To: Design
Subject: Kick-off, 14 inch pipe wrench

Plumbers and pipe fitters need a straight pipe wrench for threaded steel pipe, on site and in the van. We plan 50,000 a year.

**What it must do**
- Grip steel pipe from 1/2 inch (21.3 mm outside) to 2 inch (60.3 mm).
- Put at least 90 N m on a 1/2 inch pipe when one hand pushes with 400 N at the end of the handle. Nothing may yield at that push, on any pipe in the range.
- Bite on the working stroke and let go on the return stroke, without being reset.
- Be set to size by the hand that holds it, and keep its setting between strokes.

**Limits**
- No longer than 400 mm at its widest opening, to fit the usual tool bag.
- No more than 35 mm thick anywhere, as pipes often run close to a wall.
- No heavier than 1.25 kg, since it is used overhead.

**Life on site**
- It will meet rain, grit and cutting oil, and must go on working with no more care than a wipe of oil.
- It will fall on concrete from a ladder. Dents are acceptable, a broken tool is not.
- Worn teeth must be replaceable with common hand tools, without scrapping the wrench.
- It must hang on a 6 mm peg.

**Who makes it**
We are a volume hand-tool maker with machining, presswork, heat treatment, welding and finishing. Our regular suppliers cover moulding, die casting, foundry work, forgings, springs, bar, tube and catalogue hardware.

---

**The smallest pipe loads the wrench most**

I aim for about 260 mm from pipe to hand, so 400 N gives 400 × 0.26 = 104 N m. On a 21.3 mm pipe the teeth must then drag with about 104 / 0.0213 = 4.9 kN at each jaw. On a 60.3 mm pipe the drag is under 2 kN.

The jaws also press square to the pipe, and that force depends on how the moving jaw is held. It sizes most of the wrench.

**A hook that rocks, in a housing that is part of the handle**

The wrench has to tighten when pushed and slacken when drawn back. A rigid sliding jaw would do neither, so the moving jaw must rock.

One way is a separate collar, pinned to the handle, with the jaw sliding through it. At 10 kN along the shank and 4.9 kN across it, 11 kN together, and 150 MPa in double shear, a 7 mm pin would carry it. But it adds a collar, a pin and a loaded joint that wears.

Instead the hook's shank passes through a housing cast in one with the handle, and rocks on a short land just above its adjusting nut. With the jaws set for 1/2 inch pipe, the tooth face is 67 mm above the land and the bite 32 mm in front of the shank's axis. Moments about the land give 4.9 × 67 / 32 = 10 kN along the shank. I design for that. On a 1 inch pipe (33.7 mm outside), whose centre lies 6 mm further from the hand, the same bite takes a push of 500 N: 500 × 0.267 / 0.0337 = 4.0 kN of drag, and 4.0 × 79 / 32 = 9.9 kN. So I rate the wrench at 500 N from that size up. All this is for a bite mid-way along the teeth. A 1/2 inch pipe set back beside the shank bites at 21 mm, and 400 N then gives 4.9 × 67 / 21 = 15.6 kN, which the sums below don't cover yet.

The hook rocks 2.5° forward and 2° back. At 32 mm from the axis the gap narrows by about 1.4 mm for the bite and widens by 1.1 mm for release. At rest the toothed faces open 5° toward the mouth, so they are still 2.5° open at the forward stop.

**A flat shank with a thread on its edges**

A round threaded shank would need a key against turning. It would also make the head thick: 21 mm of shank, 1 mm of clearance and the 7.6 mm walls I want on each side come to 37 mm, over the limit. A shank 11 mm thick, threaded only on its two narrow edges, runs in a 12 mm passage. The flats stop it turning and the housing is about 27 mm thick.

The thread is 21 mm in diameter with 4.5 mm pitch. Going from 1/2 inch to 2 inch pipe takes about nine turns. The lead angle at the contact is atan(4.5 / (π × 19.9)) = 4.1°, below the friction angle of oiled steel (about 5.7° at a coefficient of 0.1), so the setting should hold.

The nut is 29 mm across and stands about 4 mm proud of the cheeks beside it, where the thumb finds it. It is 15 mm wide, which gives about three turns of engagement. Each turn bears on roughly 24 mm², so the pressure is 10,000 / 72 = 140 MPa.

**The hook's neck**

The neck is 20.4 by 10 mm with rounded edges, a section modulus of about 570 mm³. A bite of 10 kN at 32 mm gives 320 N m, hence 560 MPa in bending and 50 MPa in tension. That calls for alloy steel: 42CrMo4, quenched and tempered to about 40 HRC, yields near 1,100 MPa. The throat has a 5 mm radius, and the tooth cut runs out as a ramp there, so no tooth root lies in it.

Bending falls from the throat toward the land, so the 18 mm of shank next to the neck stays plain and the thread starts below it, with 1 mm root radii.

**The handle: iron, not aluminium**

The shank's side load of 4.9 kN goes into a land only 4 mm long. It can rest on a single thread crest, about 1.7 by 11 mm: 4,900 / 19 = 260 MPa. Cast aluminium would dent. Ductile iron yields above 300 MPa in common grades and survives drops that would crack grey iron. A forged handle would need the long passage and its spring bay cut from solid, while a sand core forms them in one go.

The grip is an I-section. At its root, 160 mm from the hand, 500 N gives 80 N m, which on about 1,590 mm³ is only 50 MPa. Filling the channels would add about 150 g and take the wrench over its mass limit. The web tapers from 10 mm near the head to 7 mm at the end.

**A heel jaw that can be knocked out**

Teeth cut into the handle would save two pieces, but worn teeth would scrap the casting. The heel jaw is therefore a separate block of 42CrMo4, 30 by 20 mm, on a milled seat. A lug underneath fits a slot, and its round end bears on the slot's end: 4,900 / (12 × 6.8) = 60 MPa. A 5 mm slotted spring pin passes through a 5.6 mm hole in the lug. It keeps the jaw on and carries no thrust.

The hook has ten teeth and the heel jaw eleven, at 2.9 mm pitch, their steep flanks set against the working stroke. The hook's are hardened to 55 HRC and the heel's to 53 HRC.

**Two springs to centre the hook**

A coil behind the shank and a leaf tongue in front hold the hook mid-way, so that it is ready for either stroke. The coil is compressed 1 mm at about 19 N/mm. The leaf spring is a channel round the shank that also carries the coil, so both go in as one unit. They sit in a bay above the land, out of the main load.

**How each piece is made at 50,000 a year**

- Handle: green-sand casting round one core, with 2° draft. Only the heel seat, slot, nut gap and pin hole are machined. It is powder coated.
- Hook jaw: drop forged flat, with 7° draft and stock on the thread and teeth. It is tempered, threaded and toothed, the teeth are induction hardened, then it is phosphated and its rims are ground.
- Heel jaw: drop forged as a plain block, milled, drilled, hardened and phosphated.
- Nut: C45 bar, turned, knurled and threaded in an automatic, then hardened and blackened.
- Leaf spring: 0.8 mm C45 strip from a progressive die, hardened after bending.
- Coil spring: wound with closed ends.
- Pin: bought, ISO 8752, 5 × 20.

**Putting it together**

The heel jaw goes on the coated handle and the pin is driven in. The coil is pressed onto the leaf spring's collar, and the pair is pushed into the passage until the coil snaps into its pocket. The nut is held in its gap, the shank is slid in, and turning the nut draws it home.

**Check against the brief**

- Pipe range: met. The jaws open from about 2 to 72 mm. A 2 inch pipe sits close to the shank and bites on the outer teeth.
- 90 N m: the leverage gives 104 N m; whether the teeth hold it is to be tested.
- No yielding at 400 N: not shown, and doubtful. The neck has about 610 MPa. I estimate up to 1,000 MPa in the throat, and about 1,100 MPa at the first thread root if the nut bears on one edge, which is at the limit even before the bite moves in beside the shank. The land may also bed in. Before release the thread root needs a deeper section or a nut seat that loads both edges, the land must be long enough to carry two crests, and the throat must be worked out at 15.6 kN. Then a test can confirm it.
- Bite and release: to be tested, above all on greasy pipe.
- One-hand setting that holds: to be tested with oil and grit in the thread. The lead angle is only 1.6° below the friction angle that I assume.
- Length: met, 357 of 400 mm at the widest opening.
- Thickness: met, 29 of 35 mm, over the nut.
- Mass: met, 1.13 of 1.25 kg.
- Rain and grit: to be tested. Nothing is sealed, and the ground rims rely on oil.
- Drop: to be tested.
- Replaceable teeth: met. The heel jaw comes off with a punch, and the hook winds out.
- 6 mm peg: met. The hanging slot is 6.8 mm wide at its narrow end.

One hazard stays open: opening has no stop, so the hook can be wound right out, and in overhead work it could fall. It needs a stop that can be taken off to change the hook.

I accept two trade-offs. At the widest opening the hook's weight sags it by about 1° against the springs. And this is no heavy-duty wrench: I estimate that the neck bends open at about 400 N m on a 40 mm pipe, and sooner on smaller ones, far below the heavy-duty proof torque of 1,470 N m.

design.py (build123d, millimetres) builds the pieces and their assembly, and ends with product, the parts list, where each made piece names the folder of its shop programs. Its other words: bodies: what moves as one, the first standing still; joins: how the copies of a body hold; joints: a tree, each at 0 in the pose drawn; lifted: off the floor for this move; flexible: thin and springy; stops: copies that meet at the end of a range; couples: gears, screws, belts and cables; springs: their two ends; order: each copy with the way it comes from, and how far; show: about six seconds of the product at work; comes_out: pulls right out; bends: pressed aside as the other moves; yearly: how many are made in a year; spec: the ratings, loads, sizes and flows of such a product.

FILE: design.py
"""Straight pipe wrench, 14 inch. In each piece but the nut and the coil spring, which stand on z, x runs down the handle, y from the mouth to the rear, z across the jaws."""
from itertools import pairwise
from math import cos, pi, radians, sin, tan

from build123d import *


# Handle; outlines are x, y, corner radius
CAST_DRAFT, EDGE_R = 2, 2.3
WAIST_X, WAIST, WAIST_R, END_X, END_R = 197, 9.5, 300, 240, 12
NUT_LUGS = [(76, 12, 28), (61, 26.5, 12), (51.5, 29.8, 3.5)]
NUT_GAP = [(52.7, 15.2, 2), (37.3, 14, 2)]
HOUSING = [(34.8, 45, 5), (14, 53, 30), (-5.7, 48, 9), (-9.5, 12, 20)]
HEEL = [(-8, -19.4, 4), (32, -12.3, 60)]
HANDLE_OUTLINE = [(WAIST_X, WAIST, WAIST_R), *NUT_LUGS, *NUT_GAP, *HOUSING, *HEEL, (WAIST_X, -WAIST, WAIST_R)]
GRIP_Z = [(-20, 10), (0, 10), (35, 10.5), (270, 7)]  # x, half thickness
HOUSING_RISE = [(-20, 0.6), (-4, 0.6), (19, 3.2), (28, 3.2), (35, 0), (270, 0)]  # x, height over the grip
CHEEK_FADE = [(-24, 0), (-12, 0), (12, 1), (60, 1)]  # y, share of that height
HUMP_Y, HUMP_R = 33, 21.5  # the cheeks curve down toward the rear
CHEEK_X, CHEEK_Y = range(-14, 260, 3), range(-22, 55, 4)
WEB, WEB_TAPER, CHANNEL_SLOPE, FLOOR_R, FLANGE_R = 7, 0.4, 30, 3, 1.5  # the web thickens by WEB_TAPER degrees a side toward the head
CHANNEL = [(25, 4.8), (WAIST_X, 3.2), (END_X, 4.5)]  # x, half width of the floor
HANG_SLOT = [(222, 3.4), (240.5, 4.5)]

# Passage, in the shank's frame: x along the shank from the middle of the nut.
# A bay holds the springs. Between bay and nut is a round throat, whose front is the land that carries the shank.
SHANK = Location((44, 30.5), 3)
PASSAGE_T, PASSAGE_X, CORE_R, CORE_EDGE_R, WALL_R = 12, (-75, 50), 2, 0.6, 4
THROAT_Y, PIVOT_X = 0.35, -10.5
THROAT = [(0, 11), (-12.5, 11), (-14.4, 12.1), (-17, 12.1)]  # x, radius about THROAT_Y, with a lead-in for the thread
BAY_END, GUIDE_TOP, MOUTH_WALL, FRONT_WALL, RAMP_WALL, REAR_WALL = -14.6, -51.5, -14.4, -13.3, -12.2, 12.65
BAY = [(PASSAGE_X[0], MOUTH_WALL, CORE_R), (GUIDE_TOP - 1.3, MOUTH_WALL, CORE_R), (GUIDE_TOP + 0.5, FRONT_WALL, CORE_R), (-26, FRONT_WALL, WALL_R),
       (BAY_END, RAMP_WALL, CORE_R / 2), (BAY_END, REAR_WALL, CORE_R / 2), (PASSAGE_X[0], REAR_WALL, CORE_R)]
SPRING_X, POCKET_D, POCKET_Y, CHUTE_Y, STRAP_WALL, RECESS, RECESS_T = -32, 7.8, 18, 16.5, 6.6, 0.8, 7.6

# The nut's gap is milled, square to the shank as it leans when the teeth bite
NUT_SEAT, GAP_X, GAP_FLOOR, GAP_R = SHANK * Rot(0, 0, 1.5), (-8.4, 7.8), -16.2, 2

# Heel jaw, in the seat's frame: y along the seat from its front corner
SEAT = Location((-0.4, -18), 11)
SEAT_L, JAW_T, HEEL_L, HEEL_H, HEEL_WEDGE = 30.5, 20, 30, 7.8, 3
HEEL_FACE = Location((-HEEL_H, 0), -HEEL_WEDGE)
SLOT_W, SLOT_DEPTH, LUG_T, LUG_H, LUG_CHAMFER, LUG_ROOT = 7, 13.5, 6.8, 12.5, 1, 0.5
LUG_L = 21  # the lug's round end bears on the slot's end and takes the thrust along the seat
PIN_AT, PIN_D, PIN_WALL, PIN_SLIT = (7, 6.5), 5, 1, 0.4  # the handle's hole takes a spring pin ISO 8752 5 x 20, drawn as fitted; free, it is 5.4 to 5.6
LUG_HOLE = 5.6  # clear of the pin, which only keeps the jaw on

# Teeth of both jaws, for pipe up to 2 inch (ISO 65, 60.3 outside); the long flank lies at TOOTH_BACK to the face
TOOTH_PITCH, TOOTH_ANGLE, TOOTH_BACK, TEETH = 2.9, 76, 32, 11
TOOTH_DEPTH = TOOTH_PITCH / (1 / tan(radians(TOOTH_BACK)) - 1 / tan(radians(TOOTH_BACK + TOOTH_ANGLE)))
TOOTH_ROOT = (TOOTH_DEPTH, TOOTH_DEPTH / tan(radians(TOOTH_BACK)))
RUN_OUT = 8  # the first long flank runs on so far from its root, and ends clear of the hook's throat

# Hook jaw, in the shank's frame
FORGE_DRAFT, STOCK = 7, 1
HOOK_FACE = Location((-77.2, -17), 180)
NECK, NECK_X, NECK_T, NECK_R = 10.2, -40, 10, 3
HOOK_BACK, HOOK_THROAT, HOOK_TIP = -98.6, -75.5, -47.5
HOOK_OUTLINE = [(NECK_X, -NECK, 3.5), (NECK_X, NECK, 3.5), (HOOK_BACK, NECK, 20.5), (HOOK_BACK, -22, 50),
                (-86.5, HOOK_TIP, 3.5), (HOOK_THROAT, HOOK_TIP, 3.5), (HOOK_THROAT, -NECK, 5)]
PAD = {  # the thick pad behind the teeth: height, outline
    3.3: [(-68, 2, 12), (-97, 2, 15), (-96, -27, 20), (-84.5, -52, 2), (-68, -52, 2)],
    6: [(-72, -2.5, 8), (-91.5, -2.5, 9.5), (-90.5, -33, 16), (-82, -51, 1.5), (-72, -51, 1.5)],
    JAW_T / 2: [(-75, -5.5, 5), (-86.5, -5.5, 5), (-85.5, -39, 12), (-79, -50, 1), (-75, -50, 1)],
}
THREAD_D, PITCH, THREAD_DEPTH, THREAD_ANGLE, THREAD_TIP, ROOT_R = 21, 4.5, 1.8, 30, 1.8, 1
SHANK_START, THREAD_START = -49.5, -7 * PITCH  # the shank stays plain next to the neck, where it is bent most
SHANK_T, SHANK_END, RIM_END, RIM_W, TIP_BEVEL = 11, 58, -63, 17.5, 1.3
SHANK_SIDE = [(SHANK_START, THREAD_D / 2 + STOCK, 4), (44, THREAD_D / 2 + STOCK, 20), (SHANK_END, 9, 10)]
PANEL_W, PANEL_X, PANEL_T, PANEL_SLOPE, PANEL_R = 9.6, (-58.5, 52), 8.5, 21, 1
CENTRE_DEPTH, CENTRE_ANGLE = 2, 60  # a lathe centre in the shank's tip

# Nut
NUT_D, NUT_W, NUT_CHAMFER, GROOVE_R, GROOVE_DEPTH = 29, 15, 0.8, 1.5, 0.7
KNURL_POINTS, KNURL_ROWS, KNURL_START, KNURL_STEP, KNURL_DEPTH = 52, 4, 2.5, 1, 0.3
THREAD_PLAY, ROOT_PLAY = 0.2, 0.7  # the nut's crests stay clear of the shank's round roots
NUT_BORE = THREAD_D - 2 * (THREAD_DEPTH - ROOT_PLAY)
ALONG_SHANK = Rot(0, 90, 0)

# Springs, in the shank's frame; the tongue is bent TONGUE_FREE degrees further than it sits
STRIP_T, BEND_R, STRIP_PLAY = 0.8, 1.2, 0.05
GUIDE_Y, GUIDE_W, STRAP_X, STRAP_Z = THREAD_D / 2 + STRIP_PLAY, 9.4, (-41.5, BAY_END - 1), SHANK_T / 2 + STRIP_PLAY
GUIDE_Z = STRAP_Z - BEND_R - GUIDE_W / 2  # the middle of plate and pad
TONGUE_X, TONGUE_W, TONGUE_R, TONGUE_ANGLE, TONGUE_FREE = (-48.5, -19), 5.8, 2.7, 4.9, 3.9
FLARE_ANGLE, FLARE_W, PLATE_FLARE, PAD_FLARE = 30, 6.4, 2.2, 5  # lead-ins for the thread
COIL_D, COIL_WIRE, COIL_TURNS, COIL_FREE, COIL_L = 7, 1, 2.5, 7.65, POCKET_Y - GUIDE_Y - STRIP_T
COLLAR_D, COLLAR_H = COIL_D - 2 * COIL_WIRE + 0.1, 1.3  # the coil's end turn grips it

# Travel of the hook jaw in mm and its rocking in degrees, from where it is set
CLOSE, ROCK_BACK, ROCK_IN = 19, -2, 2.5
OPEN = NUT_W / 2 - SHANK_END  # the shank's tip is level with the nut's back face; wound further, the jaw comes out
TURN = 360 / PITCH  # degrees of the nut for 1 mm

LYING = Pos(0, 0, 13.2) * Rot(0, 0, -SHANK.orientation.Z) * Rot(0, 1.2, 0) * Rot(4.4, 0, 0)
ON_SHANK, ON_SEAT = LYING * SHANK, LYING * SEAT


def outline(corners, z=0):
    """A face through corners (x, y, radius), at height z."""
    with BuildSketch(Plane.XY.offset(z)) as face:
        with BuildLine():
            FilletPolyline([c[:2] for c in corners], radius=[c[2] for c in corners], close=True)
        make_face()
    return face.sketch


def oblong(stations, z=0, grow=0):
    """A round-ended face about the x axis, through stations (x, half width), at height z."""
    points = [(x, -w - grow) for x, w in stations]
    with BuildSketch(Plane.XY.offset(z)) as face:
        with BuildLine():
            side = FilletPolyline(points, radius=WAIST_R) if len(points) > 2 else Line(points)
            mirror(side, Plane.XZ)
            for end, outward in ((0, -1), (1, 1)):
                TangentArc(side @ end, ((side @ end).X, -(side @ end).Y), tangent=side % end * outward)
        make_face()
    return face.sketch


def drafted(corners, z):
    """A round-edged block with casting draft, from the parting up or down to z."""
    with BuildPart() as block:
        extrude(outline(corners), z, dir=(0, 0, 1), taper=CAST_DRAFT)
        fillet(block.faces().sort_by(Axis.Z)[-1 if z > 0 else 0].edges(), CORE_EDGE_R)
    return block.part


def drafted_block(x0, x1, y0, y1, z):
    return drafted([(x, y, CORE_R) for x, y in ((x0, y0), (x1, y0), (x1, y1), (x0, y1))], z)


def between(rows, at):
    return next(a + (b - a) * (at - p) / (q - p) for (p, a), (q, b) in pairwise(rows) if at <= q)


def cheek_z(x, y):
    """Half the handle's thickness: the grip's taper, the housing's rise and the rounding of the hump."""
    hump = (1 - (max(y - HUMP_Y, 0) / HUMP_R) ** 2) ** 0.5
    return (between(GRIP_Z, x) + between(HOUSING_RISE, x) * between(CHEEK_FADE, y)) * hump


def handle_body():
    """The handle's outside as moulded, parted at z = 0."""
    cheek = Face.make_surface_from_array_of_points([[(x, y, cheek_z(x, y)) for y in CHEEK_Y] for x in CHEEK_X], tol=0.03)
    with BuildPart() as channel:
        loft([oblong(CHANNEL, WEB / 2), oblong(CHANNEL, WEB / 2 + JAW_T, JAW_T * tan(radians(CHANNEL_SLOPE)))])
        fillet(channel.faces().sort_by(Axis.Z)[0].edges(), FLOOR_R)
    with BuildPart() as body:
        with BuildSketch():
            with BuildLine():
                edge = FilletPolyline((END_X, END_R), *[c[:2] for c in HANDLE_OUTLINE], (END_X, -END_R), radius=[c[2] for c in HANDLE_OUTLINE])
                TangentArc(edge @ 1, edge @ 0, tangent=edge % 1)
            make_face()
        extrude(amount=JAW_T, taper=CAST_DRAFT)
        split(bisect_by=cheek, keep=Keep.BOTTOM)
        fillet(body.faces().filter_by(GeomType.BSPLINE).sort_by(SortBy.AREA)[-1].edges(), EDGE_R)
        add(channel.part.rotate(Axis((END_X, 0, WEB / 2), (0, 1, 0)), WEB_TAPER), mode=Mode.SUBTRACT)
        fillet(body.faces().filter_by(lambda f: f.inner_wires())[0].inner_wires()[0].edges(), FLANGE_R)
        loft([oblong(HANG_SLOT), oblong(HANG_SLOT, JAW_T, JAW_T * tan(radians(2 * CAST_DRAFT)))], mode=Mode.SUBTRACT)
        fillet(body.edges(Select.NEW).filter_by(lambda e: e.bounding_box().min.Z > WEB / 4), FLANGE_R)  # the hanging slot's rim
        mirror(about=Plane.XY)
    return body.part


def passage():
    """The cored room for shank and springs, in the shank's frame."""
    with BuildPart() as throat:
        with BuildSketch(), Locations((0, THROAT_Y)):
            Polygon((THROAT[0][0], 0), *THROAT, (THROAT[-1][0], 0), align=None)
        revolve(axis=Axis((0, THROAT_Y, 0), (1, 0, 0)))
        Box(2 * THREAD_D, 2 * THREAD_D, PASSAGE_T, mode=Mode.INTERSECT)
    with BuildPart() as pocket:  # the coil slides down a chute and snaps into its pocket
        with BuildSketch(Plane.XZ), Locations((SPRING_X, 0)):
            Circle(POCKET_D / 2)
        extrude(amount=-POCKET_Y)
        with BuildSketch(Plane.XZ), Locations(((SPRING_X + PASSAGE_X[0]) / 2, 0)):
            SlotCenterToCenter(SPRING_X - PASSAGE_X[0], POCKET_D)
        extrude(amount=-CHUTE_Y)
    with BuildPart() as room:
        add(drafted(BAY, STRAP_WALL))  # deeper on the strap's side
        add(drafted(BAY, -PASSAGE_T / 2))
        for side in (1, -1):
            add(drafted_block(TONGUE_X[0] - 1.3, TONGUE_X[1] - 1, FRONT_WALL - RECESS, 0, side * RECESS_T / 2))  # recess for the tongue
            add(drafted_block(-CORE_R, PASSAGE_X[1], FRONT_WALL, REAR_WALL, side * PASSAGE_T / 2))  # between the lugs
        add(throat)
        add(pocket)
    return room.part


def make_handle():
    body, room, seat = handle_body(), SHANK * passage(), Plane(SEAT * Plane.YZ.location)
    with BuildPart() as handle:
        add(body)
        add(room, mode=Mode.SUBTRACT)
        with BuildSketch(Plane(NUT_SEAT)), Locations((sum(GAP_X) / 2, GAP_FLOOR + NUT_D)):
            RectangleRounded(GAP_X[1] - GAP_X[0], 2 * NUT_D, GAP_R)
        extrude(amount=JAW_T, both=True, mode=Mode.SUBTRACT)
        with BuildSketch(seat):  # the heel seat ends at a shoulder
            Rectangle(2 * SEAT_L, 2 * JAW_T)
        extrude(amount=-JAW_T, mode=Mode.SUBTRACT)
        with BuildSketch(seat):
            SlotOverall(2 * LUG_L, SLOT_W)
        extrude(amount=SLOT_DEPTH, mode=Mode.SUBTRACT)
        with BuildSketch(seat):  # the slot's mouth is chamfered for the lug's root
            SlotOverall(2 * (LUG_L + LUG_ROOT), SLOT_W + 2 * LUG_ROOT)
        extrude(amount=2 * LUG_ROOT, taper=45, mode=Mode.SUBTRACT)
        with Locations(SEAT * Pos(PIN_AT)):
            Hole(PIN_D / 2)
    return handle.part


def tooth_gaps():
    """What is cut from a jaw whose tips lie on the y axis; the steep flanks look toward -y."""
    depth, root = TOOTH_ROOT
    zigzag = [p for k in range(TEETH) for p in ((depth, k * TOOTH_PITCH + root), (0, (k + 1) * TOOTH_PITCH))]
    x, y = depth - RUN_OUT * sin(radians(TOOTH_BACK)), root - RUN_OUT * cos(radians(TOOTH_BACK))
    with BuildPart() as gaps:
        with BuildSketch():
            Polygon((x, y), *zigzag, (x, TEETH * TOOTH_PITCH), align=None)
        extrude(amount=JAW_T, both=True)
    return gaps.part


def make_heel_jaw():
    gaps = HEEL_FACE * tooth_gaps()
    with BuildPart() as heel:
        Box(HEEL_H + STOCK, HEEL_L, JAW_T, align=(Align.MAX, Align.MIN, Align.CENTER))
        with BuildSketch(Plane.YZ):
            SlotOverall(2 * LUG_L, LUG_T)
            split(bisect_by=Plane.YZ)
        extrude(amount=LUG_H)
        chamfer(heel.faces().sort_by(Axis.X)[-1].edges().sort_by(Axis.Y)[0], LUG_CHAMFER)
        back = heel.edges().filter_by_position(Axis.X, -LUG_ROOT, LUG_ROOT)
        fillet(back.filter_by_position(Axis.Y, 1, LUG_L + 1).filter_by_position(Axis.Z, -LUG_T, LUG_T), LUG_ROOT)
        add(gaps, mode=Mode.SUBTRACT)
        with Locations(PIN_AT):
            Hole(LUG_HOLE / 2)
    return heel.part


def thread_groove(root, crest, start, turns, root_r=0):
    """Turns of a right-hand trapezoidal groove about z, from its root radius to past the crest."""
    past = crest + (crest - root) / 4
    wide = THREAD_TIP / 2 + abs(past - root) * tan(radians(THREAD_ANGLE / 2))
    with BuildPart() as turn:
        with BuildSketch(Plane.XZ):
            add(outline([(root, -THREAD_TIP / 2, root_r), (past, -wide, 0), (past, wide, 0), (root, THREAD_TIP / 2, root_r)]))
        with BuildLine():
            Helix(PITCH, PITCH, root)
        sweep(is_frenet=True)
    return [Pos(0, 0, start + k * PITCH) * turn.part for k in range(turns)]


def hook_forging(rim_stock=0):
    """The hook jaw as forged, parted at z = 0."""
    rim_z = SHANK_T / 2 + rim_stock
    with BuildPart() as pad:
        loft([outline(corners, z) for z, corners in PAD.items()])
        extrude(outline(PAD[min(PAD)]), min(PAD))
        extrude(outline(HOOK_OUTLINE), JAW_T, taper=FORGE_DRAFT, mode=Mode.INTERSECT)
    with BuildPart() as panel:
        with BuildSketch(Plane.XY.offset(PANEL_T / 2)), Locations((sum(PANEL_X) / 2, 0)):
            SlotOverall(PANEL_X[1] - PANEL_X[0], PANEL_W)
        extrude(amount=SHANK_T / 2, taper=-PANEL_SLOPE)
        fillet(panel.faces().sort_by(Axis.Z)[0].edges(), PANEL_R)
    with BuildPart() as shank:
        extrude(outline([(x, -y, r) for x, y, r in SHANK_SIDE] + SHANK_SIDE[::-1]), rim_z, taper=FORGE_DRAFT)
        chamfer(shank.faces().sort_by(Axis.Z)[-1].edges(), TIP_BEVEL + rim_stock)
    with BuildPart() as forging:
        extrude(outline(HOOK_OUTLINE), NECK_T / 2, taper=FORGE_DRAFT)
        fillet(forging.faces().sort_by(Axis.Z)[-1].edges(), NECK_R)
        add(pad)
        with BuildSketch(), Locations((RIM_END / 2, 0)):  # the rim's round end on the neck
            SlotOverall(-RIM_END, RIM_W)
        extrude(amount=rim_z, taper=FORGE_DRAFT)
        add(shank)
        add(panel, mode=Mode.SUBTRACT)
        mirror(about=Plane.XY)
    return forging.part


def make_hook_jaw():
    forging, gaps = hook_forging(), HOOK_FACE * tooth_gaps()
    groove = thread_groove(THREAD_D / 2 - THREAD_DEPTH, THREAD_D / 2, THREAD_START, round((SHANK_END - THREAD_START) / PITCH), ROOT_R)
    with BuildPart() as hook:
        add(forging)
        add(gaps, mode=Mode.SUBTRACT)
        with BuildSketch(Plane.YZ.offset(SHANK_END)):  # the shank's edges are turned to the thread's diameter
            Circle(THREAD_D)
            Circle(THREAD_D / 2, mode=Mode.SUBTRACT)
        extrude(amount=SHANK_START - SHANK_END - PITCH, mode=Mode.SUBTRACT)
        for turn in groove:
            add(ALONG_SHANK * turn, mode=Mode.SUBTRACT)
        with Locations(Plane.YZ.offset(SHANK_END)):
            Cone(0, 2 * CENTRE_DEPTH * tan(radians(CENTRE_ANGLE / 2)), 2 * CENTRE_DEPTH, mode=Mode.SUBTRACT)
    return hook.part


def make_nut():
    groove = thread_groove(THREAD_D / 2 + THREAD_PLAY, NUT_BORE / 2, -2.5 * PITCH, 5)
    with BuildPart() as point:  # one point of the diamond knurl
        with BuildSketch(Plane.YZ.offset(NUT_D / 2 - 1.2 * KNURL_DEPTH)):
            across, along = 0.48 * pi * NUT_D / KNURL_POINTS, 0.96 * KNURL_STEP
            Polygon((across, 0), (0, along), (-across, 0), (0, -along), align=None)
        loft([point.pending_faces[0], Vertex(NUT_D / 2, 0, 0)], ruled=True)
    with BuildPart() as nut:
        Cylinder(NUT_D / 2, NUT_W)
        Hole(NUT_BORE / 2)
        chamfer(nut.edges().filter_by(GeomType.CIRCLE), NUT_CHAMFER)
        Torus(NUT_D / 2 + GROOVE_R - GROOVE_DEPTH, GROOVE_R, mode=Mode.SUBTRACT)
        for turn in groove:
            add(turn, mode=Mode.SUBTRACT)
        with BuildSketch(Plane.XZ), Locations([(NUT_D / 2, side * (KNURL_START + (KNURL_ROWS - 1) * KNURL_STEP / 2)) for side in (1, -1)]):
            Rectangle(2 * KNURL_DEPTH, (KNURL_ROWS + 1) * KNURL_STEP)
        revolve(mode=Mode.SUBTRACT)
        rows = [Location((0, 0, side * (KNURL_START + k * KNURL_STEP)), k * 180 / KNURL_POINTS) for k in range(KNURL_ROWS) for side in (1, -1)]
        with Locations(rows), PolarLocations(0, KNURL_POINTS):
            add(point)
    return nut.part


def bent_out(x, side, angle, length, width, z):
    """A finger of strip that leaves the plate (side -1) or the pad (side 1) at x, toward the mouth and bent away from the shank."""
    with BuildPart() as finger:
        with BuildSketch(Plane.XY.offset(z)):
            with BuildLine():
                bend = JernArc((x, side * (GUIDE_Y + STRIP_T / 2)), (-1, 0), BEND_R + STRIP_T / 2, -side * angle)
                PolarLine(bend @ 1, length - bend.length, direction=bend % 1)
            trace(line_width=STRIP_T)
        extrude(amount=width / 2, both=True)
    return finger.part


def make_leaf_spring():
    """A channel round the shank: in front a plate with a lanced tongue, behind a pad with a collar for the coil."""
    length = TONGUE_X[1] - TONGUE_X[0]
    with BuildPart() as tongue:  # round-ended, so that its window leads the crests out
        add(bent_out(TONGUE_X[1], -1, TONGUE_ANGLE, length, TONGUE_W, GUIDE_Z))
        fillet(tongue.edges().sort_by(Axis.X)[:8].filter_by(lambda e: abs(e.length - STRIP_T) < 0.01), TONGUE_R)
    with BuildPart() as leaf:
        with BuildSketch(Plane.YZ.offset(STRAP_X[0])), Locations((0, STRAP_Z - GUIDE_Y)):
            RectangleRounded(2 * (GUIDE_Y + STRIP_T), 2 * (GUIDE_Y + STRIP_T), BEND_R + STRIP_T)
            RectangleRounded(2 * GUIDE_Y, 2 * GUIDE_Y, BEND_R, mode=Mode.SUBTRACT)
        extrude(amount=STRAP_X[1] - STRAP_X[0])
        split(bisect_by=Plane.XY.offset(GUIDE_Z - GUIDE_W / 2))
        with Locations((GUIDE_TOP, -GUIDE_Y, GUIDE_Z)):
            Box(STRAP_X[0] - GUIDE_TOP, STRIP_T, GUIDE_W, align=(Align.MIN, Align.MAX, Align.CENTER))
        with BuildSketch(Plane.XZ.offset(GUIDE_Y)) as window, Locations((sum(TONGUE_X) / 2, GUIDE_Z)):
            Rectangle(length, TONGUE_W)
            fillet(window.vertices().group_by(Axis.X)[0], TONGUE_R)
        extrude(amount=STRIP_T, mode=Mode.SUBTRACT)
        add(tongue)
        add(bent_out(GUIDE_TOP, -1, FLARE_ANGLE, PLATE_FLARE, GUIDE_W, GUIDE_Z))
        add(bent_out(STRAP_X[0], 1, FLARE_ANGLE, PAD_FLARE, FLARE_W, 0))
        with BuildSketch(Plane.XZ.offset(-GUIDE_Y)), Locations((SPRING_X, 0)):
            Circle(COLLAR_D / 2)
        extrude(amount=-STRIP_T - COLLAR_H)
        with BuildSketch(Plane.XZ.offset(-GUIDE_Y)), Locations((SPRING_X, 0)):
            Circle((COLLAR_D - STRIP_T) / 2)
        extrude(amount=-STRIP_T - COLLAR_H, mode=Mode.SUBTRACT)
    return leaf.part

def make_coil_spring():
    with BuildPart() as coil:
        with BuildSketch():
            Circle(COIL_D / 2)
            Circle(COIL_D / 2 - COIL_WIRE, mode=Mode.SUBTRACT)
        extrude(amount=COIL_L)
    return coil.part


def make_heel_pin():
    with BuildPart() as pin:
        Cylinder(PIN_D / 2, JAW_T)
        chamfer(pin.edges().filter_by(GeomType.CIRCLE), PIN_WALL / 3)
        Hole(PIN_D / 2 - PIN_WALL)
        Box(PIN_D, PIN_SLIT, JAW_T, align=(Align.MIN, Align.CENTER, Align.CENTER), mode=Mode.SUBTRACT)
    return pin.part


def spot(x=0, y=0, z=0, frame=ON_SHANK):
    return (frame * Pos(x, y, z)).position


def way(x, y, z, frame=ON_SHANK):
    return spot(x, y, z, frame) - frame.position


if __name__ == "__main__":
    assembly = Compound(children=[
        LYING * make_handle(),  # Handle-1
        ON_SEAT * make_heel_jaw(),  # Heel jaw-1
        ON_SEAT * Pos(PIN_AT) * make_heel_pin(),  # Heel pin-1
        ON_SHANK * make_hook_jaw(),  # Hook jaw-1
        ON_SHANK * ALONG_SHANK * make_nut(),  # Nut-1
        ON_SHANK * make_leaf_spring(),  # Leaf spring-1
        ON_SHANK * Pos(SPRING_X, POCKET_Y) * Rot(90, 0, 0) * make_coil_spring(),  # Coil spring-1
    ])

product = {
    "name": "Straight pipe wrench, 14 inch",
    "yearly": 50000,
    "pieces": {
        "Handle": {"folder": "handle", "material": "ductile iron", "finish": "#c8382e paint"},
        "Hook jaw": {"folder": "hook_jaw", "material": "alloy steel 42CrMo4", "finish": "#5e6064 phosphated steel"},
        "Heel jaw": {"folder": "heel_jaw", "material": "alloy steel 42CrMo4", "finish": "#5e6064 phosphated steel"},
        "Nut": {"folder": "nut", "material": "steel C45", "finish": "blackened steel"},
        "Leaf spring": {"folder": "leaf_spring", "material": "steel C45", "finish": "blackened steel", "flexible": True},
        "Coil spring": {"folder": "coil_spring", "material": "spring steel", "finish": "steel"},
        "Heel pin": {"bought": "slotted spring pin ISO 8752 5x20", "material": "spring steel", "finish": "blackened steel", "grams": 2},
    },
    "bodies": {"handle": ["Handle-1", "Heel jaw-1", "Heel pin-1"], "guide": ["Leaf spring-1", "Coil spring-1"], "hook": ["Hook jaw-1"], "nut": ["Nut-1"]},
    "joins": [["Heel pin-1", "Handle-1", "press"], ["Coil spring-1", "Leaf spring-1", "press"]],  # the heel jaw is captive on the pin
    "joints": [
        # The hook jaw has no pin: it floats between its springs and rocks, with its guide, in the throat, sliding a little on the land
        {"name": "rock", "type": "hinge", "on": "handle", "moves": "guide", "at": spot(PIVOT_X), "axis": way(0, 0, 1), "range": [ROCK_BACK, ROCK_IN], "lifted": True},
        {"name": "jaw", "type": "slide", "on": "guide", "moves": "hook", "at": spot(), "axis": way(1, 0, 0), "range": [OPEN, CLOSE], "comes_out": True, "lifted": True},
        # The nut rides on the shank's thread and bears on the housing or the lugs; it does not touch the guide
        {"name": "nut", "type": "hinge", "on": "guide", "moves": "nut", "at": spot(), "axis": way(1, 0, 0), "range": [-CLOSE * TURN, -OPEN * TURN], "lifted": True},
    ],
    "couples": [{"follows": "jaw", "drive": "nut", "ratio": -1 / TURN, "between": ["Hook jaw-1", "Nut-1"]}],
    "stops": [
        {"joint": "jaw", "at": CLOSE, "between": ["Hook jaw-1", "Handle-1"]},
        {"joint": "rock", "at": ROCK_BACK, "between": ["Leaf spring-1", "Handle-1"]},
        {"joint": "rock", "at": ROCK_IN, "between": ["Leaf spring-1", "Handle-1"]},
    ],
    "springs": [{"copy": "Coil spring-1", "from": ["handle", spot(SPRING_X, POCKET_Y)], "to": ["guide", spot(SPRING_X, GUIDE_Y + STRIP_T)]}],
    "bends": [["Leaf spring-1", "Handle-1"]],
    "order": [
        {"put": ["Handle-1"]},
        {"put": ["Heel jaw-1"], "from": way(-1, 0, 0, ON_SEAT), "travel": 30},
        {"put": ["Heel pin-1"], "from": way(0, 0, 1), "travel": 30},
        {"group": "springs", "steps": [{"put": ["Leaf spring-1"]}, {"put": ["Coil spring-1"], "from": way(0, 1, 0), "travel": 10}]},
        # Pinched at the mouth and pushed home: the coil snaps from its chute into the pocket, and the tongue into its recess
        {"put": ["@springs"], "path": [way(0, CHUTE_Y - POCKET_Y, 0), way(-60, 0, 0)]},
        {"put": ["Nut-1"], "from": way(0, 1, 0), "travel": 45},
        # The shank is pushed as far as the nut, then drawn in by turning the nut
        {"put": ["Hook jaw-1"], "from": way(-1, 0, 0), "travel": 125},
    ],
    "show": [
        {"move": {"nut": -OPEN * TURN}, "seconds": 2},
        {"move": {"nut": 12 * TURN}, "seconds": 1.5},
        {"move": {"rock": ROCK_IN}, "seconds": 0.4},
        {"move": {"rock": ROCK_BACK}, "seconds": 0.5},
        {"move": {"rock": ROCK_IN}, "seconds": 0.5},
        {"move": {"rock": 0}, "seconds": 0.3},
        {"move": {"nut": 0}, "seconds": 0.8},
    ],
    "spec": {
        "size": [305, 76, 29],
        "grams": 1130,
        "work": [{"drive": "nut", "by": "finger", "out": "jaw", "travel": CLOSE - OPEN, "newtons": 10}],
        "loads": [{"on": "Handle-1", "newtons": 500, "way": way(0, -1, 0, LYING), "at": spot(END_X, frame=LYING)}, {"joint": "jaw", "newtons": 10000}],
    },
}
